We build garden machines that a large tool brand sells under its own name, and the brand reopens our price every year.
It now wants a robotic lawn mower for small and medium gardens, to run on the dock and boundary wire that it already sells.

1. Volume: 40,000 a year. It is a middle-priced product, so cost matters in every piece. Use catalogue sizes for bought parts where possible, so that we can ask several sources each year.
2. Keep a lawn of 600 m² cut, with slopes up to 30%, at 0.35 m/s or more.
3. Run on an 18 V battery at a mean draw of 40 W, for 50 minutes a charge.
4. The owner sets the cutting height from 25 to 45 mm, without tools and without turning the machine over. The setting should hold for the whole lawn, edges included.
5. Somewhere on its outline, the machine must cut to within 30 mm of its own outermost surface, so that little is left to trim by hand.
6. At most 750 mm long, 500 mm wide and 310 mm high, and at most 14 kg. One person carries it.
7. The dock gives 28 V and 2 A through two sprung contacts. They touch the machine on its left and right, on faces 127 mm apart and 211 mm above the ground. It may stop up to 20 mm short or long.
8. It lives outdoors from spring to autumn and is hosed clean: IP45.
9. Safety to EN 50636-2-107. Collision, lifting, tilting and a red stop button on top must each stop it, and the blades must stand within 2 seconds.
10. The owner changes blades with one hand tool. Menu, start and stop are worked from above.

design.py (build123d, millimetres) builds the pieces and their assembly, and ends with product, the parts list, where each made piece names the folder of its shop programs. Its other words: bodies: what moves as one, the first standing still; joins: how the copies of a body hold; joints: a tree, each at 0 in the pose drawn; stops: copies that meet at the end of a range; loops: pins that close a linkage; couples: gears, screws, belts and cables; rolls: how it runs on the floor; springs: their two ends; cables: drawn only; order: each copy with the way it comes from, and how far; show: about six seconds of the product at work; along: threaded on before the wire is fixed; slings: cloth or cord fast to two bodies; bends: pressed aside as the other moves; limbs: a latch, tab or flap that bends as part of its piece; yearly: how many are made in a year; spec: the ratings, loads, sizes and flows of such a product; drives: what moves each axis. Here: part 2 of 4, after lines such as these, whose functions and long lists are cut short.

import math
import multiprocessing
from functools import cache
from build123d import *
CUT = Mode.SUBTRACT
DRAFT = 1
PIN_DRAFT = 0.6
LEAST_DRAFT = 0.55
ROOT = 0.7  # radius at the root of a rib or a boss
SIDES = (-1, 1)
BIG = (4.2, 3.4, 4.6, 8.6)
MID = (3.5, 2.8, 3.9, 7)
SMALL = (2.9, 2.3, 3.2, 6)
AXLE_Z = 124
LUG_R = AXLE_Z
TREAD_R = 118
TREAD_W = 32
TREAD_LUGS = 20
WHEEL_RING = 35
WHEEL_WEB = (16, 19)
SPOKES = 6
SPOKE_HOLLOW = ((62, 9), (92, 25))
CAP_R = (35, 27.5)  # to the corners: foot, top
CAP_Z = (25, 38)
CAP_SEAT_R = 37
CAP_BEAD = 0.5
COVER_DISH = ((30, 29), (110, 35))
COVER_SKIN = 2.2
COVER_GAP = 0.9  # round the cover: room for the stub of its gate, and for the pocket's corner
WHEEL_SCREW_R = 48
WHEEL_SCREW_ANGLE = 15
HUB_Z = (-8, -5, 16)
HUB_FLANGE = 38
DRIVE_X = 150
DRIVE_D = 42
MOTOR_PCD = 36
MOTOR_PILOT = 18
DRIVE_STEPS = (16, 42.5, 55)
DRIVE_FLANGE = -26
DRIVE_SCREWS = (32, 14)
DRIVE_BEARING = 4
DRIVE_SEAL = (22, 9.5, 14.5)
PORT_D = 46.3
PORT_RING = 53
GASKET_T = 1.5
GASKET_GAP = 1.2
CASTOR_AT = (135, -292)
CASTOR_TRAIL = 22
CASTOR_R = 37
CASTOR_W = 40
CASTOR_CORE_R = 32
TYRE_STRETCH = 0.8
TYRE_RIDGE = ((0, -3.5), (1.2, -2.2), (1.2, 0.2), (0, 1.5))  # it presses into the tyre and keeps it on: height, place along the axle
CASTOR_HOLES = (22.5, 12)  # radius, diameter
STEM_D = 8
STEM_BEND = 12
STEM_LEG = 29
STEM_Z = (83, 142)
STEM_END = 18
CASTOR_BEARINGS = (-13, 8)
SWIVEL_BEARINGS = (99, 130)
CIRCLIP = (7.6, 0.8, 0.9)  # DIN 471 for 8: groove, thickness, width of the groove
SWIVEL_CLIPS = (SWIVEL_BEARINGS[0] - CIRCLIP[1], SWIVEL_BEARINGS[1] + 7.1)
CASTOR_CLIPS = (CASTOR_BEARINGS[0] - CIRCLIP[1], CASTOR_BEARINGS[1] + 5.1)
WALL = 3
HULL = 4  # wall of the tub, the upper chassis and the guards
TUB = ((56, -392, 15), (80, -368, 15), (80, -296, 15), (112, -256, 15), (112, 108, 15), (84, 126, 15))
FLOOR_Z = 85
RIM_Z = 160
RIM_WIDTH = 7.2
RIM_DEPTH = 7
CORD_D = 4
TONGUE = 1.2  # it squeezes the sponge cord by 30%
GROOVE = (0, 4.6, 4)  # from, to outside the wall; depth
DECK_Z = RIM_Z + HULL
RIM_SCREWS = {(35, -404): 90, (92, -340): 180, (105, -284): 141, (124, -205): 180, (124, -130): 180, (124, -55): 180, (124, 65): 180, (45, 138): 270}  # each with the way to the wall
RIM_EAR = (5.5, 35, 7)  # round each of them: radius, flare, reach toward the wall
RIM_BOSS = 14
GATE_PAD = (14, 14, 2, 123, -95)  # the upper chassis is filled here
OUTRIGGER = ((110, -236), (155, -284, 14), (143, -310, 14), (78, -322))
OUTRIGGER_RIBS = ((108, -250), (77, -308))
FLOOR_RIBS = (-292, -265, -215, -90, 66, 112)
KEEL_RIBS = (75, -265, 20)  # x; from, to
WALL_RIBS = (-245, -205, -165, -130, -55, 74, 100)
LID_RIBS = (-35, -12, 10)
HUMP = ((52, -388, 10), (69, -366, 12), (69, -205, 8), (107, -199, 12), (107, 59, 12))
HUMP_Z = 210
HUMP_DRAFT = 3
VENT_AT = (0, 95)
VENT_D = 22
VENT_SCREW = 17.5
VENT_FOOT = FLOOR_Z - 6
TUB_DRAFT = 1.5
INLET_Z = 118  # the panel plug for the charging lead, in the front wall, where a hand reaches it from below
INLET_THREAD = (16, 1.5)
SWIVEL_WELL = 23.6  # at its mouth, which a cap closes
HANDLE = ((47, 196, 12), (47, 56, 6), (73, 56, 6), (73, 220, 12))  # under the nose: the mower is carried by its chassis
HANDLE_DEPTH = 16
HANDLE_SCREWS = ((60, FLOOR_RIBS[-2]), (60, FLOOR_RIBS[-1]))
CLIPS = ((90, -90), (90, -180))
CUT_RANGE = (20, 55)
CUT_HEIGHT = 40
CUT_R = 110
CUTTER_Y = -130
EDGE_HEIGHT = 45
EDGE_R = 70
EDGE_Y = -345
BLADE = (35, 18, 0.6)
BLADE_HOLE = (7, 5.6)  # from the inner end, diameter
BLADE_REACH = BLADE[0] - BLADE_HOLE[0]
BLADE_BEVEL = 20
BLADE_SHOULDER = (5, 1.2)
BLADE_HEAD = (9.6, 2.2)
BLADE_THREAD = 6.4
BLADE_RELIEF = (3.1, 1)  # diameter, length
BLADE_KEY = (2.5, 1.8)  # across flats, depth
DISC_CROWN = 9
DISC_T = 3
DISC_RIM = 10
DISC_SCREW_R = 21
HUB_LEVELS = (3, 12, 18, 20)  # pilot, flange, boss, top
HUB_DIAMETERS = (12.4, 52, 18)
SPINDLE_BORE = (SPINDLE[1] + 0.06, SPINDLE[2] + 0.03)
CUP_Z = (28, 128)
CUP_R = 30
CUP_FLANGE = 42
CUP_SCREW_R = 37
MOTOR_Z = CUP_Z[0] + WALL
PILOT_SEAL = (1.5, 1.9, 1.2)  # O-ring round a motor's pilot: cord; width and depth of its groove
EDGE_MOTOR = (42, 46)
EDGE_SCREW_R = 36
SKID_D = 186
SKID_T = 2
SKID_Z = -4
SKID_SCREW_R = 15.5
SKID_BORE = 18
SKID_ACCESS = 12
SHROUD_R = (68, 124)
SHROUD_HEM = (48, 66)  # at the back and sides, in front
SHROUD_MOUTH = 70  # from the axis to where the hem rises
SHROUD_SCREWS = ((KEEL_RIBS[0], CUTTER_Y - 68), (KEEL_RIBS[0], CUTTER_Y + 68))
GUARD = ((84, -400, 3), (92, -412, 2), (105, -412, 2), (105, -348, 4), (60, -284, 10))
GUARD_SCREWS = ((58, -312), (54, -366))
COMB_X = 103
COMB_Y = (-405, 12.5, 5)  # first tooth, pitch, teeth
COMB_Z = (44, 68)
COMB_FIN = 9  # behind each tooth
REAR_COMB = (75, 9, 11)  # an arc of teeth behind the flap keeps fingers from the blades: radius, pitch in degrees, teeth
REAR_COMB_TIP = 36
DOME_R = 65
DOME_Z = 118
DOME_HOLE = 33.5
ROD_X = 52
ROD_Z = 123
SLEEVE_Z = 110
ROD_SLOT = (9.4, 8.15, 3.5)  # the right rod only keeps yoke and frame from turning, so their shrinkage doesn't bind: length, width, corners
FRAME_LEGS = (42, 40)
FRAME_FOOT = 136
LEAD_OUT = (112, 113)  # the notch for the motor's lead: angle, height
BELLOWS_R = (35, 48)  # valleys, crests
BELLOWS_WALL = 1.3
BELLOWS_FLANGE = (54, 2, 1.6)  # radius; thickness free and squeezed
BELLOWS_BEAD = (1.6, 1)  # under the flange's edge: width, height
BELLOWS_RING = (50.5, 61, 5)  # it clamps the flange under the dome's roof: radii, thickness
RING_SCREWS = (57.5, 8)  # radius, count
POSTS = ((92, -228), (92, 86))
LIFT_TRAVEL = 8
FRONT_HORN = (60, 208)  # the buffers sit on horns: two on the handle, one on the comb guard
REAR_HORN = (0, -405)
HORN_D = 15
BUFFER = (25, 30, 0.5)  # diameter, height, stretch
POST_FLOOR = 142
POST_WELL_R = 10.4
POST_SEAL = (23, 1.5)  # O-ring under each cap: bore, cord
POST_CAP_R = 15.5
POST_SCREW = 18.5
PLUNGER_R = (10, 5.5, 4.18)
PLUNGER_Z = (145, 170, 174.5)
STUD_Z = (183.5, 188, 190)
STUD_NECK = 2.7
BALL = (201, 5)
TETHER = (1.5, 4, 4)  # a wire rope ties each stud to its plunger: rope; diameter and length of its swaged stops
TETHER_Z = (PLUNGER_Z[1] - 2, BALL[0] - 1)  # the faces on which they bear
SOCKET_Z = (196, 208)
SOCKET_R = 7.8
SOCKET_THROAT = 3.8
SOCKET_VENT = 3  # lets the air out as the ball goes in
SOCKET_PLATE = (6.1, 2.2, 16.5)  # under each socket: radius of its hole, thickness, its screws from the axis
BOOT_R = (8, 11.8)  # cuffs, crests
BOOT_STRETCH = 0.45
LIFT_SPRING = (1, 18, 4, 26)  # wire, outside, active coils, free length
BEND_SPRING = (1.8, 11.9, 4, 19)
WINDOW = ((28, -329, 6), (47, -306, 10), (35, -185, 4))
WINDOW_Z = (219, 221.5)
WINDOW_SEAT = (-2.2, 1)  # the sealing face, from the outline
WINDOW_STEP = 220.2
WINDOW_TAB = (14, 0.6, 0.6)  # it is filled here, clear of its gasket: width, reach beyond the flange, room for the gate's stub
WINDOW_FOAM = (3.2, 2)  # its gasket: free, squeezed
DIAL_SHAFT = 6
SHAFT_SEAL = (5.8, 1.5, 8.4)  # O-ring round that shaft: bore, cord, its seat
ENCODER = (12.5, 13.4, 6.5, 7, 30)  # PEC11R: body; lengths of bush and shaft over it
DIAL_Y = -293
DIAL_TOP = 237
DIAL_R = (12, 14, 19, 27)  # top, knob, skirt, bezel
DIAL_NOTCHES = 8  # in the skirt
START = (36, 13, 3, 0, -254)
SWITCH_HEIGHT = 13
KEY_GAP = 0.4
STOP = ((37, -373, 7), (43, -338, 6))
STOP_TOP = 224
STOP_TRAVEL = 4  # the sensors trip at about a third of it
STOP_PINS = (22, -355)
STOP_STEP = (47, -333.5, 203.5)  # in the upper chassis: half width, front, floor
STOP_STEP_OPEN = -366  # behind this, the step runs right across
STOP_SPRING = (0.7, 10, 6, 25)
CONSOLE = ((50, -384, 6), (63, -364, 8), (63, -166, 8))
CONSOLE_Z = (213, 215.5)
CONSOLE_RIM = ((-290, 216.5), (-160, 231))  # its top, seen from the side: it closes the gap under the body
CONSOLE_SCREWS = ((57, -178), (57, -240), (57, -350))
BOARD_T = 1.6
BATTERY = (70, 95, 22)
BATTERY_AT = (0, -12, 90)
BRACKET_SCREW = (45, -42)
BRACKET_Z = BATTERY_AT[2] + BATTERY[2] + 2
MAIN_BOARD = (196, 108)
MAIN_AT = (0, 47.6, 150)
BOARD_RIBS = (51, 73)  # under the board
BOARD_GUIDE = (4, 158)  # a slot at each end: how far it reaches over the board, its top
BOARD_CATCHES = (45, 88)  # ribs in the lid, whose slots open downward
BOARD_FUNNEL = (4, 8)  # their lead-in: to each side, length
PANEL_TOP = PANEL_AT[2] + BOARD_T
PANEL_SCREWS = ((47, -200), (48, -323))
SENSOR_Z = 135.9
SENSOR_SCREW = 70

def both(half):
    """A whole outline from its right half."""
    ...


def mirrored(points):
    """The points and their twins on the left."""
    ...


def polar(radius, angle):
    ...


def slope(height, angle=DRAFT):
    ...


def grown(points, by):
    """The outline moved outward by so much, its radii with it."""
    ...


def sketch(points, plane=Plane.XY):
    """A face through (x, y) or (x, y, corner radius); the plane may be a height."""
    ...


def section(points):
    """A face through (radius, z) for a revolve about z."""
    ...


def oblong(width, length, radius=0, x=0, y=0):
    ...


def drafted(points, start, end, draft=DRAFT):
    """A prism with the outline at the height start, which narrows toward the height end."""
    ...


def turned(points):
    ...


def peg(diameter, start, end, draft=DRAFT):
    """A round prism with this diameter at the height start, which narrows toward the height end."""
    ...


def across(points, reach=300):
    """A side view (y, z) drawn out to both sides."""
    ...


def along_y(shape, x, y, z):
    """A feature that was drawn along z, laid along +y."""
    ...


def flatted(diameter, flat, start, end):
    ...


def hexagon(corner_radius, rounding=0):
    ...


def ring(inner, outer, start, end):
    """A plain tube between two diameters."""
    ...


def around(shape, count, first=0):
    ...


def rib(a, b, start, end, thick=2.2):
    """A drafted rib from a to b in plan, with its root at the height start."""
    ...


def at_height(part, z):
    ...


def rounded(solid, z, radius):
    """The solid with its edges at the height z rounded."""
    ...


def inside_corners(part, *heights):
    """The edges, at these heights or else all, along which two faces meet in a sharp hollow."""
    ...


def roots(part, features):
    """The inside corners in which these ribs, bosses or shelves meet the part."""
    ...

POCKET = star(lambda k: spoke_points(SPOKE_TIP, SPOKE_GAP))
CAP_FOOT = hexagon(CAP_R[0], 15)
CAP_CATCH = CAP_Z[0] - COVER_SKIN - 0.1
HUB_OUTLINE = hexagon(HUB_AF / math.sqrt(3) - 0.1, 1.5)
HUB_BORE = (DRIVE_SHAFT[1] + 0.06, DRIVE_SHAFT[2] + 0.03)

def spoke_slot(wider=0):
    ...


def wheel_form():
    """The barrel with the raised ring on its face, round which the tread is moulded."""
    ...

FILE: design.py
@cache
def make_tyre():
    middle, top = TREAD_W / 2, TREAD_W + 0.5
    lug = oblong(9, 5, 1.2, LUG_R - 4.5)
    with BuildPart() as tyre:
        revolve(section(((0, 0), (TREAD_R - 0.6, 0, 3), (TREAD_R, middle), (TREAD_R - 0.6, top, 3), (0, top))), Axis.Z)
        add(around(drafted(lug, middle, TREAD_W - 2), TREAD_LUGS))
        add(around(drafted(lug, middle, 2), TREAD_LUGS, 180 / TREAD_LUGS))
        add(wheel_form(), mode=CUT)
    return tyre.part


def cover_dish(depth):
    (inner, low), (outer, high) = COVER_DISH
    web = WHEEL_WEB[1]
    return Rot(0, 0, WHEEL_SCREW_ANGLE) * turned(((0, web), (outer, web), (outer, high - depth), (inner, low - depth), (0, low - depth)))


def cover_star(depth):
    return drafted(grown(POCKET, -COVER_GAP - depth), WHEEL_WEB[1], WHEEL_RING + 1)


def cover_recesses(depth):
    """The slot in each spoke, the hollows between the spokes, and the seat of the cap."""
    floor, top = CAP_Z[0] - depth, WHEEL_RING + 1
    (root, root_half), (rim, rim_half) = SPOKE_HOLLOW
    hollow = drafted(grown(((root, -root_half, 5), (rim, -rim_half), (rim, rim_half), (root, root_half, 5)), depth), floor, top, -20)
    seat = drafted(hexagon(CAP_SEAT_R + depth, 14 + depth), floor, top, -25)
    if not depth:
        hollow, seat = (rounded(recess, floor, COVER_SKIN / 2) for recess in (hollow, seat))
    return [*around(drafted(spoke_slot(depth), WHEEL_WEB[1], top, -9), SPOKES), *around(hollow, SPOKES, 180 / SPOKES), seat]


def dish_edges(part):
    """Where walls meet the dished face."""
    dish = part.faces().filter_by(GeomType.CONE).sort_by(SortBy.AREA)[-1]
    return [edge for edge in dish.edges() if edge.geom_type not in (GeomType.LINE, GeomType.CIRCLE)]


@cache
def make_wheel_cover():
    web, corner = WHEEL_WEB[1], COVER_SKIN / 2
    with BuildPart() as outline:
        add(cover_dish(COVER_SKIN - 0.05) & cover_star(COVER_SKIN))
        fillet(dish_edges(outline.part), corner)
    with BuildPart() as room:
        add(cover_dish(COVER_SKIN))
        add(cover_recesses(COVER_SKIN), mode=CUT)
        fillet(dish_edges(room.part), corner)
        add(outline.part, mode=Mode.INTERSECT)
        add(around(Pos(WHEEL_SCREW_R, 0) * peg(SMALL[3], web, WHEEL_RING, -DRAFT), 3, WHEEL_SCREW_ANGLE), mode=CUT)
    with BuildPart() as cover:
        add(cover_dish(0) & cover_star(0))
        add(cover_recesses(0), mode=CUT)
        add(room.part, mode=CUT)
        fillet(inside_corners(cover.part, CAP_Z[0] - COVER_SKIN), corner)
        add(around(Pos(WHEEL_SCREW_R, 0) * peg(SMALL[1], web, web + 8.5, PIN_DRAFT), 3, WHEEL_SCREW_ANGLE), mode=CUT)
        add(drafted(grown(CAP_FOOT, 0.15), CAP_Z[0], web, 0), mode=CUT)
    return cover.part


@cache
def make_wheel_cap():
    """It stands on the wheel's web, and its bead snaps under the cover."""
    (foot, top), web = CAP_Z, WHEEL_WEB[1]
    crown = hexagon(CAP_R[1], 12)
    with BuildPart() as cap:
        loft([sketch(grown(CAP_FOOT, 0.05), CAP_CATCH), sketch(CAP_FOOT, foot), sketch(crown, top)], ruled=True)
        loft([sketch(grown(CAP_FOOT, by), z) for by, z in ((-0.6, web), (CAP_BEAD, CAP_CATCH - 1), (CAP_BEAD - 0.05, CAP_CATCH))], ruled=True)
        loft([sketch(grown(CAP_FOOT, -1.6), web), sketch(grown(CAP_FOOT, -2), foot - 0.5), sketch(grown(crown, -1.2), top - 2)], ruled=True, mode=CUT)
        fillet(at_height(cap.part, top - 2), 1)
    return cap.part


@cache
def make_wheel_hub():
    foot, shoulder, top = HUB_Z
    with BuildPart() as hub:
        extrude(sketch(HUB_OUTLINE, shoulder), top - shoulder)
        add(peg(HUB_FLANGE, foot, shoulder, 0))
        add(flatted(*HUB_BORE, foot, top), mode=CUT)
    return hub.part


def motor_screws(count):
    return [polar(MOTOR_PCD / 2, 45 + 360 * k / count) for k in range(count)]


@cache
def make_drive_housing():
    flange, nose = DRIVE_FLANGE, DRIVE_STEPS[0] - 1
    seal_d, seal, _ = DRIVE_SEAL
    x, y = DRIVE_SCREWS
    with BuildPart() as housing:
        add(drafted(((x + 6, -y - 4, 6), (x + 6, y + 4, 6), (0, 28, 27), (-x - 6, y + 4, 6), (-x - 6, -y - 4, 6), (0, -28, 27)), flange, flange + WALL))
        revolve(section(((0, flange - 4), (PORT_D / 2 - 0.5, flange - 4), (PORT_D / 2 - 0.15, flange - 3), (PORT_D / 2 - 0.1, flange), (25, flange), (24.5, WALL, 2), (13.4, WALL), (13.2, nose), (0, nose))), Axis.Z)
        fillet(inside_corners(housing.part, flange + WALL), WALL / 2)
        for side in SIDES:
            loft([sketch(oblong(13, 2.6, 0, side * 30.5), flange + 1), sketch(oblong(1.6, 2, 0, side * 24.4), -2)], ruled=True)
        revolve(section(((0, flange - 4), (DRIVE_D / 2 + 0.55, flange - 4), (DRIVE_D / 2 + 0.2, 0), (MOTOR_PILOT / 2 + 0.1, 0), (MOTOR_PILOT / 2 + 0.2, DRIVE_BEARING), (10.47, DRIVE_BEARING), (10.47, seal - 0.5), (seal_d / 2 - 0.08, seal), (seal_d / 2 - 0.02, nose - 0.5), (seal_d / 2 + 0.4, nose), (0, nose))), Axis.Z, mode=CUT)
        add([Pos(*spot) * peg(4.4, WALL, 0, 0) for spot in motor_screws(4)], mode=CUT)
        add([Pos(a * x, b * y) * peg(BIG[2], flange + WALL, flange, 0) for a in SIDES for b in SIDES], mode=CUT)
    return housing.part


@cache
def make_gasket():
    with BuildPart() as gasket:
        with BuildSketch():
            Circle(PORT_RING / 2)
            Circle(PORT_D / 2, mode=CUT)
        extrude(amount=GASKET_T)
    return gasket.part


# ---------------------------------------------------------------- Castors: the origin lies on the ground under the swivel


def stem_path(side):
    """Corners of the stem from its top to the end of its axle."""
    knee, top = STEM_Z
    return [Vector(p) for p in ((0, 0, top), (0, 0, knee), (-side * STEM_LEG, -CASTOR_TRAIL, knee), (-side * STEM_LEG, -CASTOR_TRAIL, CASTOR_R), (side * STEM_END, -CASTOR_TRAIL, CASTOR_R))]


def clip_grooves(clips):
    """From and to, along the rod: the play of each groove lies away from the bearings."""
    (first, second), (_, thick, width) = clips, CIRCLIP
    return [(first + thick - width, first + thick), (second, second + width)]


def stem(side):
    axle = Plane((0, -CASTOR_TRAIL, CASTOR_R), z_dir=(side, 0, 0))
    with BuildPart() as rod:
        with BuildLine():
            FilletPolyline(*stem_path(side), radius=STEM_BEND)
        with BuildSketch(Plane.XY.offset(STEM_Z[1])):
            Circle(STEM_D / 2)
        sweep()
        chamfer([edge for face in rod.faces().filter_by(GeomType.PLANE) for edge in face.edges()], 0.5)
        add([plane * ring(CIRCLIP[0], STEM_D + 1, *ends) for plane, clips in ((Plane.XY, SWIVEL_CLIPS), (axle, CASTOR_CLIPS)) for ends in clip_grooves(clips)], mode=CUT)
    return rod.part


@cache
def make_right_stem():
    return stem(1)


@cache
def make_left_stem():
    return stem(-1)


@cache
def make_castor_wheel():
    """z runs outward along its axle, from the middle of the tread."""
    half, (inner, outer) = CASTOR_W / 2, CASTOR_BEARINGS
    radius, hole = CASTOR_HOLES
    with BuildPart() as wheel:
        revolve(section(((CASTOR_CORE_R - 0.25, 1 - half), *((CASTOR_CORE_R + height, z) for height, z in TYRE_RIDGE), (CASTOR_CORE_R - 0.3, half, 1), (15, half), (14, half - 2, 1.2), (9, half - 2), (7.97, outer + 5), (7.97, outer), (6.8, outer), (7, inner + 5), (7.97, inner + 5), (7.97, inner + 0.5), (8.4, inner), (10.4, inner), (10.9, half - 4.5, 1.2), (15, half - 4.5), (16, half - 2.5, 1.2), (CASTOR_CORE_R - 3, half - 2.5, 1.2), (CASTOR_CORE_R - 2.3, 1 - half))), Axis.Z)
        ribs = around(rib((10, 0), (CASTOR_CORE_R - 2, 0), half - 2.3, inner + 2), 3, 90)
        add(ribs)
        fillet(roots(wheel.part, ribs), ROOT)
        add(around(Pos(radius, 0) * peg(hole, half, half - 4), 3, -90), mode=CUT)
    return wheel.part


@cache
def make_castor_tyre():
    half, bore = CASTOR_W / 2, CASTOR_CORE_R - TYRE_STRETCH
    with BuildPart() as tyre:
        revolve(section(((bore, 1 - half), (CASTOR_R - 1.5, 1 - half, 1.5), (CASTOR_R, -2), (CASTOR_R, 0), (CASTOR_R - 1.5, half - 1, 1.5), (bore - 0.6, half - 1))), Axis.Z)
        groove = Pos(CASTOR_R, 0) * Solid.make_loft([sketch(oblong(2, 2), 2).outer_wire(), sketch(oblong(5, 2.8), half).outer_wire()], ruled=True)
        add(around(groove, 12) + around(groove.mirror(Plane.XY.offset(-1)), 12, 15), mode=CUT)
    return tyre.part


# ---------------------------------------------------------------- Chassis


def tub_plan(wider=0):
    return grown(both(TUB), wider)


def drive_plane(side, x=DRIVE_X):
    """z runs outward along the axle, y up."""
    return Plane((side * x, 0, AXLE_Z), (0, side, 0), (side, 0, 0))


def edge_screws():
    return [(x, EDGE_Y + y) for x, y in (polar(EDGE_SCREW_R, 45 + 90 * k) for k in range(4))]


def vent_screws():
    return [(VENT_AT[0] + side * VENT_SCREW, VENT_AT[1]) for side in SIDES]


def frame_legs():
    return [(a * FRAME_LEGS[0], b * FRAME_LEGS[1]) for a in SIDES for b in SIDES]


def ring_screws():
    radius, count = RING_SCREWS
    return [polar(radius, 360 * (k + 0.5) / count) for k in range(count)]


def inlet_plane():
    """On the outside of the tub's front wall; z points out of it."""
    return Plane((0, TUB[-1][1] - slope(RIM_Z - INLET_Z, TUB_DRAFT), INLET_Z), (1, 0, 0), (0, *polar(1, -TUB_DRAFT)))


def inlet_bore():
    return along_y(peg(INLET_THREAD[0] + 0.4, 2, -HULL - 2, PIN_DRAFT), *inlet_plane().origin)


def at_rim_screws(feature):
    """The feature at each screw of the rim, with its +x toward the wall."""
    return [Pos(side * x, y) * Rot(0, 0, 90 + side * (way - 90)) * feature for (x, y), way in RIM_SCREWS.items() for side in SIDES]


def rim_ear(end):
    """It flares from a screw into the rim."""
    radius, flare, reach = RIM_EAR
    apex = radius / math.sin(math.radians(flare))
    half = slope(apex + reach, flare)
    return drafted(((-apex, 0, radius), (reach, -half), (reach, half)), RIM_Z, end)


def tub_form(depth):
    with BuildPart() as form:
        add(drafted(tub_plan(-depth), RIM_Z, FLOOR_Z + depth, TUB_DRAFT))
        fillet(at_height(form.part, FLOOR_Z + depth), 9 - depth)
    return form.part


def dome(wider):
    """The hollow under the tub in which the bellows folds."""
    return Pos(0, CUTTER_Y) * turned(((0, FLOOR_Z - 1), (DOME_R + wider, FLOOR_Z - 1), (DOME_R + wider - 1, DOME_Z + wider, 3 + wider), (0, DOME_Z + wider)))


FLOOR_SCREWS = GUARD_SCREWS + SHROUD_SCREWS + HANDLE_SCREWS


def tub_fittings():
    """What stands on the tub's floor."""
    floor, (width, length, _), (_, y, z) = FLOOR_Z + 1, BATTERY, BATTERY_AT
    board = MAIN_AT[1] - BOARD_T / 2
    parts = [Pos(x, y) * peg(BIG[3], floor, FLOOR_Z + 16) for x, y in edge_screws() + mirrored(FLOOR_SCREWS)]
    parts += [Pos(x, CUTTER_Y + y) * peg(MID[3] + 0.4, DOME_Z + 1, DOME_Z + 12) for x, y in ring_screws()]
    parts += [Pos(x, y) * peg(BIG[3] + 0.6, floor, BRACKET_Z) for x, y in mirrored([BRACKET_SCREW])]
    parts += [Pos(x, CUTTER_Y + y) * peg(BIG[3] + 0.4, DOME_Z + 1, FRAME_FOOT) for x, y in frame_legs()]
    parts += [Pos(side * ROD_X, CUTTER_Y) * peg(13.6, DOME_Z + 1, CUT_RANGE[0] + SLEEVE_Z) for side in SIDES]
    parts += [rib((x, y - length / 2), (x, y + length / 2), floor, z) for x in (-22, 0, 22)]
    parts += [rib((side * (width / 2 + 1.4), y - length / 2 + 4), (side * (width / 2 + 1.4), y + length / 2 + 2), floor, z + 10) for side in SIDES]
    parts += [rib((-width / 2 - 1, y + length / 2 + 1.4), (width / 2 + 1, y + length / 2 + 1.4), floor, z + 10)]
    parts += [rib((side * 29, y - length / 2 - 10), (side * 29, y - length / 2 - 0.2), floor, z + 14) for side in SIDES]
    parts += [rib((x, board - 10), (x, board + 10), floor, MAIN_AT[2] - MAIN_BOARD[1] / 2 + 8, 2.6) for x, in mirrored((x,) for x in BOARD_RIBS)]
    end, (reach, top) = MAIN_BOARD[0] / 2, BOARD_GUIDE
    parts += [rib((side * (end - reach), board), (side * (end + 3.6), board), floor, top, 8) for side in SIDES]
    parts += [rib((side * (end + 2), board), (side * 115, board), floor, top - 4, 3) for side in SIDES]
    parts += [Pos(x + side * 7, y) * peg(4.4, floor, FLOOR_Z + 36) for x, y in mirrored(CLIPS) for side in SIDES]
    parts += [rib((-115, y), (115, y), floor, FLOOR_Z + 11, 2.4) for y in FLOOR_RIBS]
    parts += [rib((side * KEEL_RIBS[0], KEEL_RIBS[1]), (side * KEEL_RIBS[0], KEEL_RIBS[2]), floor, FLOOR_Z + 11, 2.4) for side in SIDES]
    parts += [rib((side * 101, y), (side * 115, y), floor, RIM_Z - 8, 2.8) for y in WALL_RIBS for side in SIDES]
    return parts


def swivel_seats():
    low, high = SWIVEL_BEARINGS
    return turned(((0, low - 1), (11.5, low - 1), (10.97, low), (10.97, low + 7), (10.1, low + 7), (9.7, high), (10.97, high), (10.97, high + 7), (11.5, high + 8), (SWIVEL_WELL / 2, RIM_Z), (0, RIM_Z)))


def port_bore():
    return peg(PORT_D + 0.3, DRIVE_FLANGE, TUB[3][0] - DRIVE_X - 7, PIN_DRAFT)


@cache
def make_tub():
    inner, outer, depth = GROOVE
    x, y = DRIVE_SCREWS
    wall = TUB[3][0] - DRIVE_X - 4
    spots = [(a * x, b * y) for a in SIDES for b in SIDES]
    with BuildPart() as room:
        add(tub_form(HULL))
        add(dome(HULL), mode=CUT)
        fillet(at_height(room.part, FLOOR_Z + HULL).sort_by_distance((0, CUTTER_Y, FLOOR_Z))[0], HULL / 2)
        add(tub_fittings(), mode=CUT)
    with BuildPart() as tub:
        add([tub_form(0), drafted(tub_plan(RIM_WIDTH), RIM_Z, RIM_Z - RIM_DEPTH)])
        fillet(inside_corners(tub.part, RIM_Z - RIM_DEPTH), 1.5)
        outrigger = [drafted(OUTRIGGER, RIM_Z, RIM_Z - HULL), Pos(*CASTOR_AT) * peg(29, RIM_Z, SWIVEL_BEARINGS[0] - 1, 0.7), *(rib(CASTOR_AT, root, RIM_Z - 1, 112, 3) for root in OUTRIGGER_RIBS)]
        add([*outrigger, *(s.mirror(Plane.YZ) for s in outrigger)])
        add(at_rim_screws(peg(BIG[3] + 1.4, RIM_Z, RIM_Z - RIM_BOSS)) + at_rim_screws(rim_ear(RIM_Z - HULL)) + at_rim_screws(rib((0, 0), (14, 0), RIM_Z, RIM_Z - RIM_BOSS + 1, 3)))
        ports = [peg(PORT_RING + 0.6, wall, DRIVE_FLANGE - GASKET_GAP), *(Pos(*spot) * peg(BIG[3] + 0.6, wall, DRIVE_FLANGE) for spot in spots)]
        add([drive_plane(side) * part for side in SIDES for part in ports])
        add([room.part, dome(0)], mode=CUT)
        add(Pos(*VENT_AT) * peg(VENT_D + 5.4, FLOOR_Z + 1, VENT_FOOT))
        add([Pos(*spot) * peg(SMALL[3] + 0.6, FLOOR_Z + 1, VENT_FOOT) for spot in vent_screws()])
        add(rounded(drafted(tub_plan(outer), RIM_Z, RIM_Z - depth) - drafted(tub_plan(inner), RIM_Z, RIM_Z - depth, -DRAFT), RIM_Z - depth, ROOT), mode=CUT)
        holes = [port_bore(), *(Pos(*spot) * peg(BIG[1], DRIVE_FLANGE, DRIVE_FLANGE - 12, PIN_DRAFT) for spot in spots)]
        add([drive_plane(side) * hole for side in SIDES for hole in holes], mode=CUT)
        holes = [Pos(*spot) * peg(BIG[1], RIM_Z, RIM_Z - RIM_BOSS, PIN_DRAFT) for spot in mirrored(RIM_SCREWS)]
        holes += [Pos(*spot) * peg(BIG[1], FLOOR_Z, FLOOR_Z + 14, PIN_DRAFT) for spot in edge_screws() + mirrored(FLOOR_SCREWS)]
        holes += [Pos(x, CUTTER_Y + y) * peg(MID[1], DOME_Z, DOME_Z + 9.8, PIN_DRAFT) for x, y in ring_screws()]
        holes += [Pos(*spot) * peg(BIG[1], BRACKET_Z, FLOOR_Z + HULL, PIN_DRAFT) for spot in mirrored([BRACKET_SCREW])]
        holes += [Pos(x, CUTTER_Y + y) * peg(BIG[1], FRAME_FOOT, DOME_Z + HULL, PIN_DRAFT) for x, y in frame_legs()]
        holes += [Pos(side * ROD_X, CUTTER_Y) * peg(7.95, CUT_RANGE[0] + SLEEVE_Z, ROD_Z, 0) for side in SIDES]
        holes += [Pos(*spot) * swivel_seats() for spot in mirrored([CASTOR_AT])]
        holes += [Pos(0, CUTTER_Y) * peg(2 * DOME_HOLE, DOME_Z, DOME_Z + HULL), Pos(0, EDGE_Y) * peg(PORT_D, FLOOR_Z, FLOOR_Z + HULL, 0)]
        holes += [Pos(*VENT_AT) * turned(((0, VENT_FOOT), (VENT_D / 2 + 0.4, VENT_FOOT), (VENT_D / 2, VENT_FOOT + 0.5), (VENT_D / 2 - 0.05, FLOOR_Z), (7, FLOOR_Z), (7, FLOOR_Z + HULL), (0, FLOOR_Z + HULL)))]
        holes += [Pos(*spot) * peg(SMALL[1], VENT_FOOT, VENT_FOOT + 8.2, PIN_DRAFT) for spot in vent_screws()]
        holes += [inlet_bore()]
        add(holes, mode=CUT)
        foot, (reach, top) = MAIN_AT[2] - MAIN_BOARD[1] / 2, BOARD_GUIDE
        add(board_slot(foot, top - 3, top, 0.6), mode=CUT)
        add([drafted(oblong(2 * reach, BOARD_T + 0.1, 0, side * (MAIN_BOARD[0] / 2 - reach), MAIN_AT[1] - BOARD_T / 2), foot, FLOOR_Z + HULL, PIN_DRAFT) for side in SIDES], mode=CUT)
    return tub.part


def board_slot(floor, neck, mouth, flare):
    """It takes an edge of the main board: drafted from its floor to its neck, and flared from there to its mouth."""
    plan, draft = oblong(MAIN_BOARD[0] + 0.4, BOARD_T + 0.2, 0, 0, MAIN_AT[1] - BOARD_T / 2), slope(neck - floor, LEAST_DRAFT)
    flared = tuple((x, y + math.copysign(flare, y - MAIN_AT[1] + BOARD_T / 2)) for x, y, _ in grown(plan, draft + slope(mouth - neck, LEAST_DRAFT)))
    return Solid.make_loft([sketch(points, z).outer_wire() for points, z in ((plan, floor), (grown(plan, draft), neck), (flared, mouth))], ruled=True)


def hump(depth):
    """The raised part of the lid, with the step for the stop button, sunk by depth."""
    half, front, floor = STOP_STEP
    with BuildPart() as form:
        add(drafted(grown(both(HUMP), -depth), RIM_Z, HUMP_Z - depth, HUMP_DRAFT))
        fillet(at_height(form.part, HUMP_Z - depth), HULL + 0.6 - depth)
        step = both(((half, front, 3), (half, STOP_STEP_OPEN), (90, STOP_STEP_OPEN), (90, -410)))
        add(rounded(drafted(grown(step, depth), floor - depth, HUMP_Z + 1, -DRAFT), floor - depth, HULL / 2), mode=CUT)
    return form.part


def post_screws():
    return [(x, y + side * POST_SCREW) for x, y in mirrored(POSTS) for side in SIDES]


def sensor_screws():
    return [(side * SENSOR_SCREW, y) for _, y in POSTS for side in SIDES]


@cache
def make_lid():
    inner, outer, depth = GROOVE
    window, panel, sensor = both(WINDOW), PANEL_TOP, SENSOR_Z + BOARD_T
    board, board_top = MAIN_AT[1] - BOARD_T / 2, MAIN_AT[2] + MAIN_BOARD[1] / 2
    neck, (flare, lead_in) = board_top - 4, BOARD_FUNNEL
    with BuildPart() as room:
        add(hump(HULL))
        add([Pos(*spot) * peg(SMALL[3] + 0.6, HUMP_Z, panel) for spot in mirrored(PANEL_SCREWS)], mode=CUT)
        add([Pos(*spot) * peg(MID[3] + 0.6, HUMP_Z, HUMP_Z - 13) for spot in mirrored(CONSOLE_SCREWS)], mode=CUT)
        add([rib((side * x, board - 8), (side * x, board + 14), HUMP_Z, neck - lead_in, 2.8) - board_slot(board_top + 0.2, neck, neck - lead_in, flare) for x in BOARD_CATCHES for side in SIDES], mode=CUT)
        add([rib((-110, y), (110, y), HUMP_Z, HUMP_Z - 10, 2.4) for y in LID_RIBS], mode=CUT)
    with BuildPart() as lid:
        add([drafted(tub_plan(RIM_WIDTH), RIM_Z, DECK_Z), drafted(oblong(*GATE_PAD), RIM_Z, DECK_Z), *at_rim_screws(rim_ear(DECK_Z))])
        add(drafted(tub_plan(outer - 0.6), RIM_Z + 1, RIM_Z - TONGUE) - drafted(tub_plan(inner + 0.6), RIM_Z + 1, RIM_Z - TONGUE, -DRAFT))
        add([hump(0), drafted(grown(window, WINDOW_SEAT[1]), WINDOW_Z[0] - WINDOW_FOAM[1], HUMP_Z - 1, -DRAFT)])
        fillet(inside_corners(lid.part, DECK_Z, HUMP_Z), HULL / 2)
        add([Pos(*spot) * peg(3.9, STOP_STEP[2] - 1, STOP_TOP - 7, PIN_DRAFT) for spot in mirrored([STOP_PINS])])
        wells = [Pos(*spot) * peg(2 * POST_WELL_R + 5.8, RIM_Z + 1, POST_FLOOR - 2.5) for spot in mirrored(POSTS)]
        add(wells + [Pos(*spot) * peg(MID[3] + 0.6, RIM_Z + 1, DECK_Z - 13.5) for spot in post_screws()] + [Pos(*spot) * peg(SMALL[3] + 0.6, RIM_Z + 1, sensor) for spot in sensor_screws()])
        add(room.part, mode=CUT)
        holes = [Pos(*spot) * peg(BIG[2], DECK_Z, RIM_Z, 0) for spot in mirrored(RIM_SCREWS)]
        holes += [Pos(*spot) * peg(2 * POST_WELL_R, POST_FLOOR, DECK_Z, -DRAFT) for spot in mirrored(POSTS)]
        holes += [Pos(*spot) * peg(MID[1], DECK_Z, DECK_Z - 11.5, PIN_DRAFT) for spot in post_screws()]
        holes += [Pos(*spot) * peg(SMALL[1], sensor, RIM_Z, PIN_DRAFT) for spot in sensor_screws()]
        holes += [Pos(*spot) * peg(SMALL[1], panel, HUMP_Z - HULL, PIN_DRAFT) for spot in mirrored(PANEL_SCREWS)]
        holes += [Pos(*spot) * peg(MID[1], HUMP_Z, HUMP_Z - 11.3, PIN_DRAFT) for spot in mirrored(CONSOLE_SCREWS)]
        holes += [drafted(grown(window, WINDOW_SEAT[0]), WINDOW_Z[0], HUMP_Z - HULL, -DRAFT)]
        add(holes, mode=CUT)
    return lid.part


@cache
def make_cord():
    inner, outer, depth = GROOVE
    path = sketch(tub_plan((inner + outer) / 2), RIM_Z - depth + CORD_D / 2).outer_wire()
    with BuildPart() as cord:
        with BuildSketch(Plane(path @ 0.5, z_dir=path % 0.5)):
            Circle(CORD_D / 2)
        sweep(path=path)
    return cord.part


@cache
def make_vent_cap():
    top, face, spigot = FLOOR_Z - 0.4, VENT_FOOT - 2, VENT_D / 2 - 0.2
    with BuildPart() as cap:
        add([peg(VENT_D + 5.2, VENT_FOOT, face), drafted(oblong(2 * VENT_SCREW + 8, 8, 3), VENT_FOOT, face)])
        revolve(section(((spigot, VENT_FOOT), (spigot - 0.05, top - 0.5), (spigot - 0.5, top), (spigot - 1.8, top), (spigot - 1.9, VENT_FOOT))), Axis.Z)
        add([Pos(side * VENT_SCREW, 0) * peg(SMALL[2], VENT_FOOT, face, 0) for side in SIDES], mode=CUT)
        for spot in ((0, 0), *(polar(5.4, 30 + 60 * k) for k in range(6))):
            add(Pos(*spot) * drafted(hexagon(2.2), face, VENT_FOOT), mode=CUT)
    return cap.part


def horn():
    """It carries a buffer, and is cored from below."""
    return peg(HORN_D, FLOOR_Z - 1, FLOOR_Z + BUFFER[1], PIN_DRAFT), peg(HORN_D - 2 * WALL, FLOOR_Z - HULL, FLOOR_Z + BUFFER[1] - WALL, PIN_DRAFT)


@cache
def make_handle():
    """A channel that opens downward."""
    plan, roof, hem = both(HANDLE), FLOOR_Z - HULL, FLOOR_Z - HANDLE_DEPTH
    (inner, bar, _), *_, (outer, nose, _) = HANDLE
    post, core = horn()
    with BuildPart() as handle:
        add(drafted(plan, FLOOR_Z, hem))
        add(rounded(drafted(grown(plan, -WALL), roof, hem, -DRAFT), roof, WALL / 2), mode=CUT)
        add([rib((side * (inner + 1), y), (side * (outer - 1), y), roof + 1, hem + 1) for y in (90, 135, 160, 185) for side in SIDES])
        add([rib((x, bar + 1), (x, nose - 1), roof + 1, hem + 1) for x in (-36, -12, 12, 36)])
        add([Pos(*spot) * post for spot in mirrored([FRONT_HORN])])
        fillet(inside_corners(handle.part, FLOOR_Z), ROOT)
        add([Pos(*spot) * rounded(core, FLOOR_Z + BUFFER[1] - WALL, WALL / 2) for spot in mirrored([FRONT_HORN])] + [Pos(*spot) * peg(BIG[2], FLOOR_Z, roof, 0) for spot in mirrored(HANDLE_SCREWS)], mode=CUT)
    return handle.part


@cache
def make_buffer():
    diameter, height, stretch = BUFFER
    bore, top = (HORN_D - stretch) / 2, FLOOR_Z + height
    with BuildPart() as buffer:
        revolve(section(((bore + 0.6, FLOOR_Z), (diameter / 2, FLOOR_Z, 0.8), (diameter / 2, top, 1.5), (bore - slope(height, PIN_DRAFT), top), (bore, FLOOR_Z + 0.6))), Axis.Z)
    return buffer.part


@cache
def make_battery_bracket():
    (x, y), z = BRACKET_SCREW, BRACKET_Z
    plan = both(((x + 8, y - 12, 6), (x + 8, y + 12, 6), (26, y + 18, 6), (26, y + 62, 6)))
    with BuildPart() as bracket:
        add(drafted(plan, z, z + 8))
        add(drafted(grown(plan, -2.2), z + WALL, z + 8, -DRAFT), mode=CUT)
        add([rib((at, y - 11), (at, y + 61), z + 1, z + 7, 2) for at in (-12, 12)] + [rib((-25, y + at), (25, y + at), z + 1, z + 7, 2) for at in (20, 40)] + [rib((6 - x, y), (x - 6, y), z + 1, z + 7, 2)])
        add([Pos(side * x, y) * peg(BIG[2], z + WALL, z, 0) for side in SIDES], mode=CUT)
    return bracket.part


# ---------------------------------------------------------------- Controls

SWITCH_TOP = PANEL_TOP + SWITCH_HEIGHT
BUSH_TOP = PANEL_TOP + ENCODER[2] + ENCODER[3]
SEAL_ROOM = (BUSH_TOP - 1, BUSH_TOP + 1.9)


def window_tab(wider=0):
    width, reach, _ = WINDOW_TAB
    return grown(oblong(width, 2 * reach, 0, 0, WINDOW[-1][1] + WINDOW_SEAT[1]), wider)


@cache
def make_window():
    low, high = WINDOW_Z
    *_, skirt, bezel = DIAL_R
    shaft, seat, (mouth, roof) = DIAL_SHAFT, SHAFT_SEAL[2], SEAL_ROOM
    with BuildPart() as window:
        add(drafted(grown(both(WINDOW), WINDOW_SEAT[1]), low, WINDOW_STEP))
        fillet(at_height(window.part, WINDOW_STEP), 0.5)
        add([drafted(window_tab(), low, WINDOW_STEP), drafted(grown(both(WINDOW), -0.2), WINDOW_STEP, high)])
        add(Pos(0, DIAL_Y) * turned(((skirt + 0.8, high - 1), (bezel, high - 1), (bezel, high), (bezel - 4.5, high + 1.8), (skirt + 1, high + 1.8))))
        add(Pos(0, DIAL_Y) * peg(seat + 3.8, low, mouth))
        add(Pos(0, DIAL_Y) * turned(((0, mouth), (seat / 2 + 0.4, mouth), (seat / 2, mouth + 0.4), (seat / 2, roof), (shaft / 2 + 0.2, roof), (shaft / 2 + 0.1, high), (0, high))), mode=CUT)
        add(drafted(oblong(*START), high, low, 0), mode=CUT)
    return window.part


@cache
def make_window_gasket():
    inner, outer = WINDOW_SEAT
    with BuildPart() as gasket:
        with BuildSketch():
            add(sketch(grown(both(WINDOW), outer)))
            add(sketch(grown(both(WINDOW), inner)), mode=CUT)
        extrude(amount=WINDOW_FOAM[0])
    return gasket.part

@cache
def make_console():
    low, high = CONSOLE_Z
    spots, window = mirrored(CONSOLE_SCREWS), both(WINDOW)
    with BuildPart() as console:
        add(drafted(both(CONSOLE), HUMP_Z, CONSOLE_RIM[1][1]))
        add(rounded(drafted(grown(both(CONSOLE), -2.2), high, 240, -DRAFT), high, 1), mode=CUT)
        add(across(((-400, high), (CONSOLE_RIM[0][0], high), *CONSOLE_RIM, (CONSOLE_RIM[1][0], 240), (-400, 240))), mode=CUT)
        add(drafted(grown(window, 3.4), high, WINDOW_Z[1]))
        fillet([edge for edge in inside_corners(console.part, high) if abs(edge.center().X) < CONSOLE_SCREWS[0][0]], 1)
        add(rounded(drafted(grown(both(CONSOLE), -2), HUMP_Z, low), low, 1), mode=CUT)
        add([Pos(*spot) * peg(11.4, high, HUMP_Z) for spot in spots])
        add([Pos(*spot) * turned(((0, HUMP_Z), (MID[2] / 2, HUMP_Z), (MID[2] / 2, HUMP_Z + 2.5), (3.55, HUMP_Z + 2.5), (3.65, high + 1), (0, high + 1))) for spot in spots], mode=CUT)
        add([rounded(drafted(grown(window, WINDOW_SEAT[1] + 0.35), low, WINDOW_STEP), WINDOW_STEP, 0.65), drafted(window_tab(WINDOW_TAB[2]), low, WINDOW_STEP)], mode=CUT)
        add([drafted(window, WINDOW_STEP, WINDOW_Z[1], 0), drafted(grown(both(STOP), 0.35), high, low, 0)], mode=CUT)
    return console.part


@cache
def make_stop_button():
    """It has play on its pins, so that it rocks and trips when it is pressed at one end."""
    plan, under_console = both(STOP), CONSOLE_Z[0]
    foot, flange = STOP_STEP[2] + STOP_TRAVEL, under_console - 2
    with BuildPart() as button:
        add(drafted(plan, under_console, STOP_TOP))
        fillet(at_height(button.part, STOP_TOP), 4)
        add(drafted(grown(plan, 2), flange, under_console))
        loft([sketch(grown(plan, -2), flange), sketch(grown(plan, -2.2), STOP_TOP - 4), sketch(grown(plan, -3.7), STOP_TOP - 2.3)], ruled=True, mode=CUT)
        x, y = STOP_PINS
        add([Pos(side * x, y) * peg(7.6, STOP_TOP - 1, foot) for side in SIDES] + [Pos(0, y) * peg(12, STOP_TOP - 1, foot + 0.5)])
        add([Pos(side * x, y) * peg(4.9, foot, STOP_TOP - 2.3, PIN_DRAFT) for side in SIDES], mode=CUT)
        add(Pos(0, y) * turned(((0, foot + 0.5), (4.1, foot + 0.5), (4.1, foot + 3.5), (3.4, foot + 3.5), (3.3, STOP_TOP - 2.3), (0, STOP_TOP - 2.3))), mode=CUT)
    return button.part


@cache
def make_start_key():
    low, high = WINDOW_Z
    with BuildPart() as key:
        add(drafted(oblong(*START), low, high + 1.5, 0))
        fillet(at_height(key.part, high + 1.5), 0.8)
        add(drafted(grown(oblong(*START), 2), low, low - 1.2))
        add(drafted(grown(oblong(*START), -1.3), low - 1.2, high), mode=CUT)
        add(Pos(0, START[4]) * peg(4.4, high, SWITCH_TOP + KEY_GAP, 2))
    return key.part


@cache
def make_dial():
    top, knob, skirt, _ = DIAL_R
    foot = WINDOW_Z[1] + 1
    with BuildPart() as dial:
        revolve(section(((skirt - 2, foot), (skirt, foot), (skirt - 0.2, foot + 3), (knob + 0.4, foot + 5.5, 1), (knob, DIAL_TOP - 2.5), (top, DIAL_TOP), (top - 2.5, DIAL_TOP), (top - 3.2, DIAL_TOP - 0.8), (0, DIAL_TOP - 0.8), (0, foot + 1), (4.9, foot + 1), (5.1, DIAL_TOP - 3, 1), (knob - 2.2, DIAL_TOP - 3, 1), (knob - 1.8, foot + 3.6, 3), (skirt - 2.1, foot + 1.6, 1))), Axis.Z)
        add(around(drafted(oblong(3, 5, 0, skirt + 0.5), foot + 1.2, foot + 6, -DRAFT), DIAL_NOTCHES), mode=CUT)
        add([peg(6.03, foot + 1, DIAL_TOP - 3, 0.5), peg(7.2, foot + 1, foot + 5, 10)], mode=CUT)
    return dial.part


# ---------------------------------------------------------------- Posts: the origin lies on the ground under the post


@cache
def make_plunger():
    flange, stem, spigot = PLUNGER_R
    shoulder, neck, top = PLUNGER_Z
    rope, seat = TETHER[0] / 2 + 0.25, TETHER_Z[0]
    with BuildPart() as plunger:
        revolve(section(((4.1, POST_FLOOR), (flange, POST_FLOOR), (flange - 0.1, shoulder), (stem + 0.1, shoulder), (stem - 0.15, neck), (spigot, neck), (spigot, top - 0.8), (spigot - 0.6, top), (2.2, top), (rope, seat + 2), (rope, seat), (3, seat), (3.25, POST_FLOOR + 3.2), (4.1, POST_FLOOR + 3.2))), Axis.Z)
    return plunger.part


@cache
def make_post_cap():
    stem, stop = PLUNGER_R[1], PLUNGER_Z[0] + LIFT_TRAVEL
    top, (bore, cord) = DECK_Z + WALL, POST_SEAL
    with BuildPart() as cap:
        add([peg(2 * POST_CAP_R, DECK_Z, top), drafted(oblong(9, 2 * POST_SCREW + 9, 4), DECK_Z, top)])
        revolve(section(((0, stop), (stem + 1.9, stop), (stem + 2.1, DECK_Z), (BOOT_R[0], DECK_Z), (BOOT_R[0], top + 3), (0, top + 3))), Axis.Z)
        add([peg(2 * stem + 0.75, stop, top + 3, PIN_DRAFT), ring(bore, bore + 2.7 * cord, DECK_Z, DECK_Z + 0.8 * cord)], mode=CUT)
        add([Pos(0, side * POST_SCREW) * peg(MID[2], top, DECK_Z, 0) for side in SIDES], mode=CUT)
    return cap.part


@cache
def make_ball_stud():
    """The tether runs up through it, to a stop that lies sunk in the ball."""
    foot, collar, neck = STUD_Z
    centre, ball = BALL
    spigot, rope, seat = PLUNGER_R[2], TETHER[0] / 2 + 0.25, TETHER_Z[1]
    with BuildPart() as stud:
        revolve(section(((0, foot), (spigot - 0.6, foot), (spigot, foot + 0.8), (spigot, collar), (BOOT_R[0], collar), (BOOT_R[0], neck), (STUD_NECK + 0.9, neck + 0.3), (STUD_NECK, neck + 3), (STUD_NECK, centre), (0, centre))), Axis.Z)
        with Locations((0, 0, centre)):
            Sphere(ball)
        revolve(section(((0, foot), (2.2, foot), (rope + 0.1, neck + 1), (rope, seat), (TETHER[1] / 2 + 0.1, seat), (TETHER[1] / 2 + 0.2, centre + ball), (0, centre + ball))), Axis.Z, mode=CUT)
    return stud.part


@cache
def make_socket():
    low, high = SOCKET_Z
    centre, ball = BALL
    throat = centre - math.sqrt(ball**2 - SOCKET_THROAT**2)
    with BuildPart() as socket:
        revolve(section(((0, throat), (SOCKET_THROAT, throat), (SOCKET_PLATE[0] - 0.6, low), (SOCKET_R - 0.03, low), (SOCKET_R - 0.13, high - 0.6), (SOCKET_R - 0.5, high), (0, high))), Axis.Z)
        with Locations((0, 0, centre)):
            Sphere(ball, mode=CUT)
        add(peg(SOCKET_VENT, high, centre, 0), mode=CUT)
    return socket.part


@cache
def make_socket_plate():
    (hole, thick, reach), top = SOCKET_PLATE, SOCKET_Z[0]
    with BuildPart() as plate:
        add([peg(2 * SOCKET_R + 4, top, top - thick), drafted(oblong(2 * reach + 7, 7, 3), top, top - thick)])
        add([peg(2 * hole, top, top - thick, -20), *(Pos(side * reach, 0) * peg(SMALL[2], top, top - thick, 0) for side in SIDES)], mode=CUT)
    return plate.part


def sleeve(line, wall):
    """The section of an even wall outside the line (radius, z), which runs upward."""
    closed = ((0, line[0][1]), *line, (0, line[-1][1]))
    outer = [(r, z) for r, z, _ in grown(closed, wall)[1:-1]]
    outer[0], outer[-1] = (outer[0][0], line[0][1]), (outer[-1][0], line[-1][1])
    return section((*line, *reversed(outer)))


@cache
def make_boot():
    low, high = DECK_Z + WALL, STUD_Z[2]
    cuff, crest = BOOT_R
    folds = [(crest if k % 2 else cuff + 0.3, low + 3.4 + k * (high - low - 6) / 6) for k in range(1, 6)]
    with BuildPart() as boot:
        revolve(sleeve(((cuff - BOOT_STRETCH, low), (cuff - BOOT_STRETCH, low + 3.4), *folds, (cuff - BOOT_STRETCH, high - 2.6), (cuff - BOOT_STRETCH, high)), 0.9), Axis.Z)
    return boot.part


def coil(spring, length):
    wire, outside, *_ = spring
    with BuildPart() as tube:
        add(ring(outside - 2 * wire, outside, 0, length))
    return tube.part


LIFT_SPRING_LENGTH = DECK_Z - PLUNGER_Z[0]
BEND_SPRING_LENGTH = STUD_Z[1] - PLUNGER_Z[1]
STOP_SPRING_LENGTH = STOP_TOP - 2.3 - STOP_STEP[2]


@cache
def make_lift_spring():
    return coil(LIFT_SPRING, LIFT_SPRING_LENGTH)


@cache
def make_bend_spring():
    return coil(BEND_SPRING, BEND_SPRING_LENGTH)


@cache
def make_stop_spring():
    return coil(STOP_SPRING, STOP_SPRING_LENGTH)


# ---------------------------------------------------------------- Cutters: z = 0 is the underside of the blades


def blade_outline():
    length, width, _ = BLADE
    back, half = -BLADE_HOLE[0], width / 2
    return ((back, -half + 4, 0.5), (back + 7, -half), (back + length, -half, 0.5), (back + length, half, 0.5), (back + 7, half), (back, half - 4, 0.5))


@cache
def make_blade():
    _, width, thick = BLADE
    run = thick / math.tan(math.radians(BLADE_BEVEL))
    with BuildPart() as blade:
        extrude(sketch(blade_outline()), thick)
        add(peg(BLADE_HOLE[1], 0, thick, 0), mode=CUT)
        for side in SIDES:
            add(across(((side * width / 2, 0), (side * (width / 2 - run), thick), (side * width / 2, thick)), 40), mode=CUT)
    return blade.part


@cache
def make_blade_screw():
    """M4, with a shoulder on which the blade swings; the head lies under z = 0."""
    key, key_depth = BLADE_KEY
    with BuildPart() as screw:
        revolve(section(blade_screw_profile(4, BLADE_RELIEF[0])), Axis.Z)
        extrude(sketch(hexagon(key / math.sqrt(3)), -BLADE_HEAD[1]), key_depth, mode=CUT)
    return screw.part


def blade_screw_profile(thread, neck):
    """Its half section, with the threaded length and the relief at these diameters."""
    (shoulder, high), (head, deep) = BLADE_SHOULDER, BLADE_HEAD
    start, tip = high + BLADE_RELIEF[1], high + BLADE_THREAD
    return ((0, -deep), (head / 2 - 1.2, -deep), (head / 2, -deep + 1), (head / 2, 0), (shoulder / 2, 0), (shoulder / 2, high), (neck / 2, high), (neck / 2, start), (thread / 2, start), (thread / 2, tip), (0, tip))


def disc(cut_radius):
    pivot, low, crown = cut_radius - BLADE_REACH, BLADE_SHOULDER[1], DISC_CROWN
    rim, flat = pivot + DISC_RIM, HUB_DIAMETERS[1] / 2 + 1
    foot = min(flat + 22, pivot - 6)
    bore = HUB_DIAMETERS[0] / 2 + 0.1
    with BuildPart() as part:
        revolve(section(((bore, crown), (flat, crown, DISC_T / 2), (foot, low), (rim, low), (rim - 0.12, low + 7), (rim - 2.4, low + 7), (rim - 2.6, low + DISC_T, DISC_T / 2), (foot + 0.9, low + DISC_T, DISC_T / 2), (flat + 0.9, crown + DISC_T), (bore, crown + DISC_T))), Axis.Z)
        add(around(Pos(pivot, 0) * peg(10.4, low + 1, low + 9.5), 3))
        add(around(rib((foot - 3, 0), (rim - 1, 0), low + DISC_T - 0.6, low + 6), 3, 60))
        add(around(Pos(pivot, 0) * peg(5, low, low + 7.5, 0), 3) + around(Pos(DISC_SCREW_R, 0) * peg(4.4, crown + DISC_T, crown, 0), 3, 60), mode=CUT)
    return part.part


@cache
def make_main_disc():
    return disc(CUT_R)


@cache
def make_edge_disc():
    return disc(EDGE_R)


def disc_screws():
    return [polar(DISC_SCREW_R, 60 + 120 * k) for k in range(3)]


@cache
def make_disc_hub():
    levels, diameters = HUB_LEVELS, HUB_DIAMETERS
    with BuildPart() as hub:
        add([peg(d, start, end, 0) for d, start, end in zip(diameters, levels, levels[1:])])
        add(flatted(*SPINDLE_BORE, levels[0], levels[-1]), mode=CUT)
        add([Pos(*spot) * peg(4, levels[1], levels[2], 0) for spot in disc_screws()], mode=CUT)
    return hub.part


def skid_screws():
    return [polar(SKID_SCREW_R, 120 * k) for k in range(3)]


def skid_holes():
    """Place and diameter of each hole in the skid plate."""
    return [((0, 0), SKID_BORE), *((spot, SMALL[2]) for spot in skid_screws()), *((polar(CUT_R - BLADE_REACH, 120 * k), SKID_ACCESS) for k in range(3))]


@cache
def make_skid_plate():
    with BuildPart() as plate:
        with BuildSketch():
            Circle(SKID_D / 2)
            for spot, diameter in skid_holes():
                with Locations(spot):
                    Circle(diameter / 2, mode=CUT)
        extrude(amount=SKID_T)
    return plate.part


@cache
def make_skid_hub():
    top = SKID_Z + 9
    with BuildPart() as hub:
        revolve(section(((11.4, SKID_Z), (13.6, SKID_Z), (13.4, top), (9, top), (9, top - 2), (10.97, top - 2), (10.97, SKID_Z + 0.5))), Axis.Z)
        add([Pos(*spot) * peg(SMALL[3] + 0.6, SKID_Z, top) for spot in skid_screws()])
        add([Pos(*spot) * peg(SMALL[1] + 0.1, SKID_Z, top, PIN_DRAFT) for spot in skid_screws()], mode=CUT)
    return hub.part


@cache
def make_skid_cap():
    top = SKID_Z - SKID_T
    with BuildPart() as cap:
        revolve(section(((0, top - 5), (9, top - 5, 1), (11.5, top - 2.5), (20, top - 2.5, 1.5), (21, top), (10, top), (8, top - 2.8), (0, top - 2.8))), Axis.Z)
        add([Pos(*spot) * peg(SMALL[2], top, top - 2.5, 0) for spot in skid_screws()], mode=CUT)
    return cap.part


def motor_floor():
    """The floor of a motor's cup from the middle outward: the seal's groove, the pilot's hole, and a collar against wound grass."""
    low, pilot = CUP_Z[0], MOTOR_PILOT / 2
    _, width, depth = PILOT_SEAL
    return ((pilot + width, MOTOR_Z), (pilot + width, MOTOR_Z - depth), (pilot + 0.1, MOTOR_Z - depth), (pilot + 0.1, low), (10.4, low, ROOT), (10.6, low - 9), (12.4, low - 9), (12.6, low, ROOT))


def motor_holes():
    return [Pos(*spot) * peg(4.4, MOTOR_Z, CUP_Z[0], 0) for spot in motor_screws(3)]


def cup_screws():
    return [polar(CUP_SCREW_R, 45 + 90 * k) for k in range(4)]


def lead_notch():
    angle, low = LEAD_OUT
    return Rot(0, 0, angle) * drafted(oblong(24, 9, 0, CUP_R + 4), low, CUP_Z[1], -3)


@cache
def make_motor_cup():
    low, top = CUP_Z
    wide = CUP_R + slope(top - low)
    with BuildPart() as cup:
        revolve(section((*motor_floor(), (CUP_R, low, 1), (wide, top - WALL, 1.3), (CUP_FLANGE, top - WALL), (CUP_FLANGE, top), (wide - WALL, top), (CUP_R - WALL, MOTOR_Z, WALL / 2))), Axis.Z)
        add([Pos(*spot) * peg(MID[3] + 0.3, top - 1, top - 11) for spot in cup_screws()])
        add(motor_holes() + [Pos(*spot) * peg(MID[1], top, top - 11, PIN_DRAFT) for spot in cup_screws()], mode=CUT)
        add(lead_notch(), mode=CUT)
    return cup.part


@cache
def make_edge_housing():
    floor = FLOOR_Z - EDGE_HEIGHT
    face, low = floor - GASKET_GAP, CUP_Z[0]
    spots = [(x, y - EDGE_Y) for x, y in edge_screws()]
    with BuildPart() as housing:
        revolve(section((*motor_floor(), (24.4, low, 1), (24.6, face - WALL), (42, face - WALL), (42, face), (PORT_D / 2 - 0.1, face), (PORT_D / 2 - 0.2, floor + 2.5), (EDGE_MOTOR[0] / 2 + 0.5, floor + 2.5), (EDGE_MOTOR[0] / 2 + 0.3, MOTOR_Z))), Axis.Z)
        add([Pos(*spot) * peg(BIG[3], face - 1, floor) for spot in spots])
        add(motor_holes() + [Pos(*spot) * peg(BIG[2], floor, face - WALL, 0) for spot in spots], mode=CUT)
    return housing.part


def shroud_mouth():
    """What is left open in front, so that the grass comes in standing."""
    hem, mouth = SHROUD_HEM
    return across(((SHROUD_MOUTH - mouth + hem, hem), (SHROUD_MOUTH, mouth, 20), (200, mouth), (200, hem)))


@cache
def make_shroud():
    (inner, outer), hem = SHROUD_R, SHROUD_HEM[0]
    roof = FLOOR_Z - HULL
    with BuildPart() as shroud:
        revolve(section(((inner, roof), (outer - HULL - 0.6, roof, 3), (outer - HULL, hem), (outer, hem), (outer - 0.6, FLOOR_Z, 3 + HULL), (inner, FLOOR_Z))), Axis.Z)
        add(around(rib((inner + 1, 0), (outer - 2, 0), roof + 1, roof - 6, 2.4), 12))
        add(shroud_mouth(), mode=CUT)
        add([Pos(x, y - CUTTER_Y) * peg(BIG[2], FLOOR_Z, roof, 0) for x, y in mirrored(SHROUD_SCREWS)], mode=CUT)
    return shroud.part


@cache
def make_guard():
    roof = FLOOR_Z - HULL
    first, pitch, teeth = COMB_Y
    tip, root = COMB_Z
    with BuildPart() as guard:
        add(drafted(both(GUARD), FLOOR_Z, roof))
        for side in SIDES:
            x = side * COMB_X
            add(rib((x, first - 5), (x, first + (teeth - 1) * pitch + 5), roof + 1, root, 3.4))
            for k in range(teeth):
                y = first + k * pitch
                loft([sketch(oblong(3, 7, 0.8, x, y), root + 1), sketch(oblong(2.2, 4, 0.8, x, y), tip)], ruled=True)
                loft([sketch(oblong(depth, thick, 0, x - side * (depth / 2 - 0.5), y), z) for depth, thick, z in ((COMB_FIN, 3, roof + 1), (COMB_FIN - 0.5, 2.7, root - 4), (2.4, 2, tip + 1))], ruled=True)
            ribs = [rib((side * at, -398), (side * at, -305 - (at - 65) * 1.45), roof + 1, roof - 9) for at in (68, 85)]
            add(ribs)
            fillet(roots(guard.part, ribs), ROOT)
        radius, step, count = REAR_COMB
        span = step * (count - 1) / 2 + 4
        behind = Pos(0, EDGE_Y) * Rot(0, 0, -90 - span)
        add(behind * Solid.revolve(section(((radius - 25, roof), (radius - 1.7, roof, HULL / 2), (radius - 1.55, root), (radius + 1.5, root), (radius + 1.7, FLOOR_Z), (radius - 25, FLOOR_Z))), 2 * span, Axis.Z))
        tooth = Solid.make_loft([sketch(oblong(thick, wide, 0.8, radius), z).outer_wire() for thick, wide, z in ((2.9, 7.5, root + 1), (2.2, 5, REAR_COMB_TIP))], ruled=True)
        add([behind * Rot(0, 0, 4 + step * k) * tooth for k in range(count)])
        post, core = horn()
        add(Pos(*REAR_HORN) * post)
        add([Pos(0, EDGE_Y) * peg(87, FLOOR_Z, roof, 0), Pos(*REAR_HORN) * core], mode=CUT)
        add([Pos(*spot) * peg(BIG[2], FLOOR_Z, roof, 0) for spot in mirrored(GUARD_SCREWS)], mode=CUT)
    return guard.part


@cache
def make_bellows():
    """In the product's heights, at the drawn cutting height. The bead of its flange lies in a groove of the ring."""
    (valley, crest), (rim, free, squeezed), (bead, deep) = BELLOWS_R, BELLOWS_FLANGE, BELLOWS_BEAD
    low, cup = CUT_HEIGHT + CUP_Z[0] + 1, CUP_R - 0.3
    under = DOME_Z - (free + squeezed) / 2
    step = (under - low - 9) / 5
    folds = [(crest if k % 2 else valley, low + 7.5 + k * step + way * (0.7 if k % 2 else 1.5)) for k in range(1, 5) for way in SIDES]
    with BuildPart() as bellows:
        revolve(sleeve(((cup, low), (cup, low + 7.5), *folds, (crest, under - 1), (crest, under + free)), BELLOWS_WALL), Axis.Z)
        revolve(section(((crest + 0.5, under), (rim - bead, under), (rim - bead, under - deep), (rim, under - deep), (rim, under + free), (crest + 0.5, under + free))), Axis.Z)
    return bellows.part


@cache
def make_bellows_ring():
    (inner, outer, thick), (rim, _, squeezed), (bead, deep) = BELLOWS_RING, BELLOWS_FLANGE, BELLOWS_BEAD
    land, low = DOME_Z - squeezed, DOME_Z - thick
    with BuildPart() as clamp:
        revolve(section(((inner + 0.1, low), (outer - 0.1, low), (outer, DOME_Z), (rim + 0.5, DOME_Z), (rim + 0.4, land - deep - 0.3), (rim - bead - 0.1, land - deep - 0.3), (rim - bead - 0.2, land), (inner, land))), Axis.Z)
        add([Pos(*spot) * peg(MID[2], DOME_Z, low, 0) for spot in ring_screws()], mode=CUT)
    return clamp.part


# ---------------------------------------------------------------- Height drive: the origin lies on the cutter's axis


def rod_slot(start, mouth):
    """It widens from the height start to a lead-in at its mouth."""
    plan, neck = oblong(*ROD_SLOT, ROD_X), mouth + math.copysign(0.5, start - mouth)
    draft = slope(neck - start, LEAST_DRAFT)
    return Solid.make_loft([sketch(grown(plan, by), z).outer_wire() for by, z in ((0, start), (draft, neck), (draft + 0.5, mouth))], ruled=True)
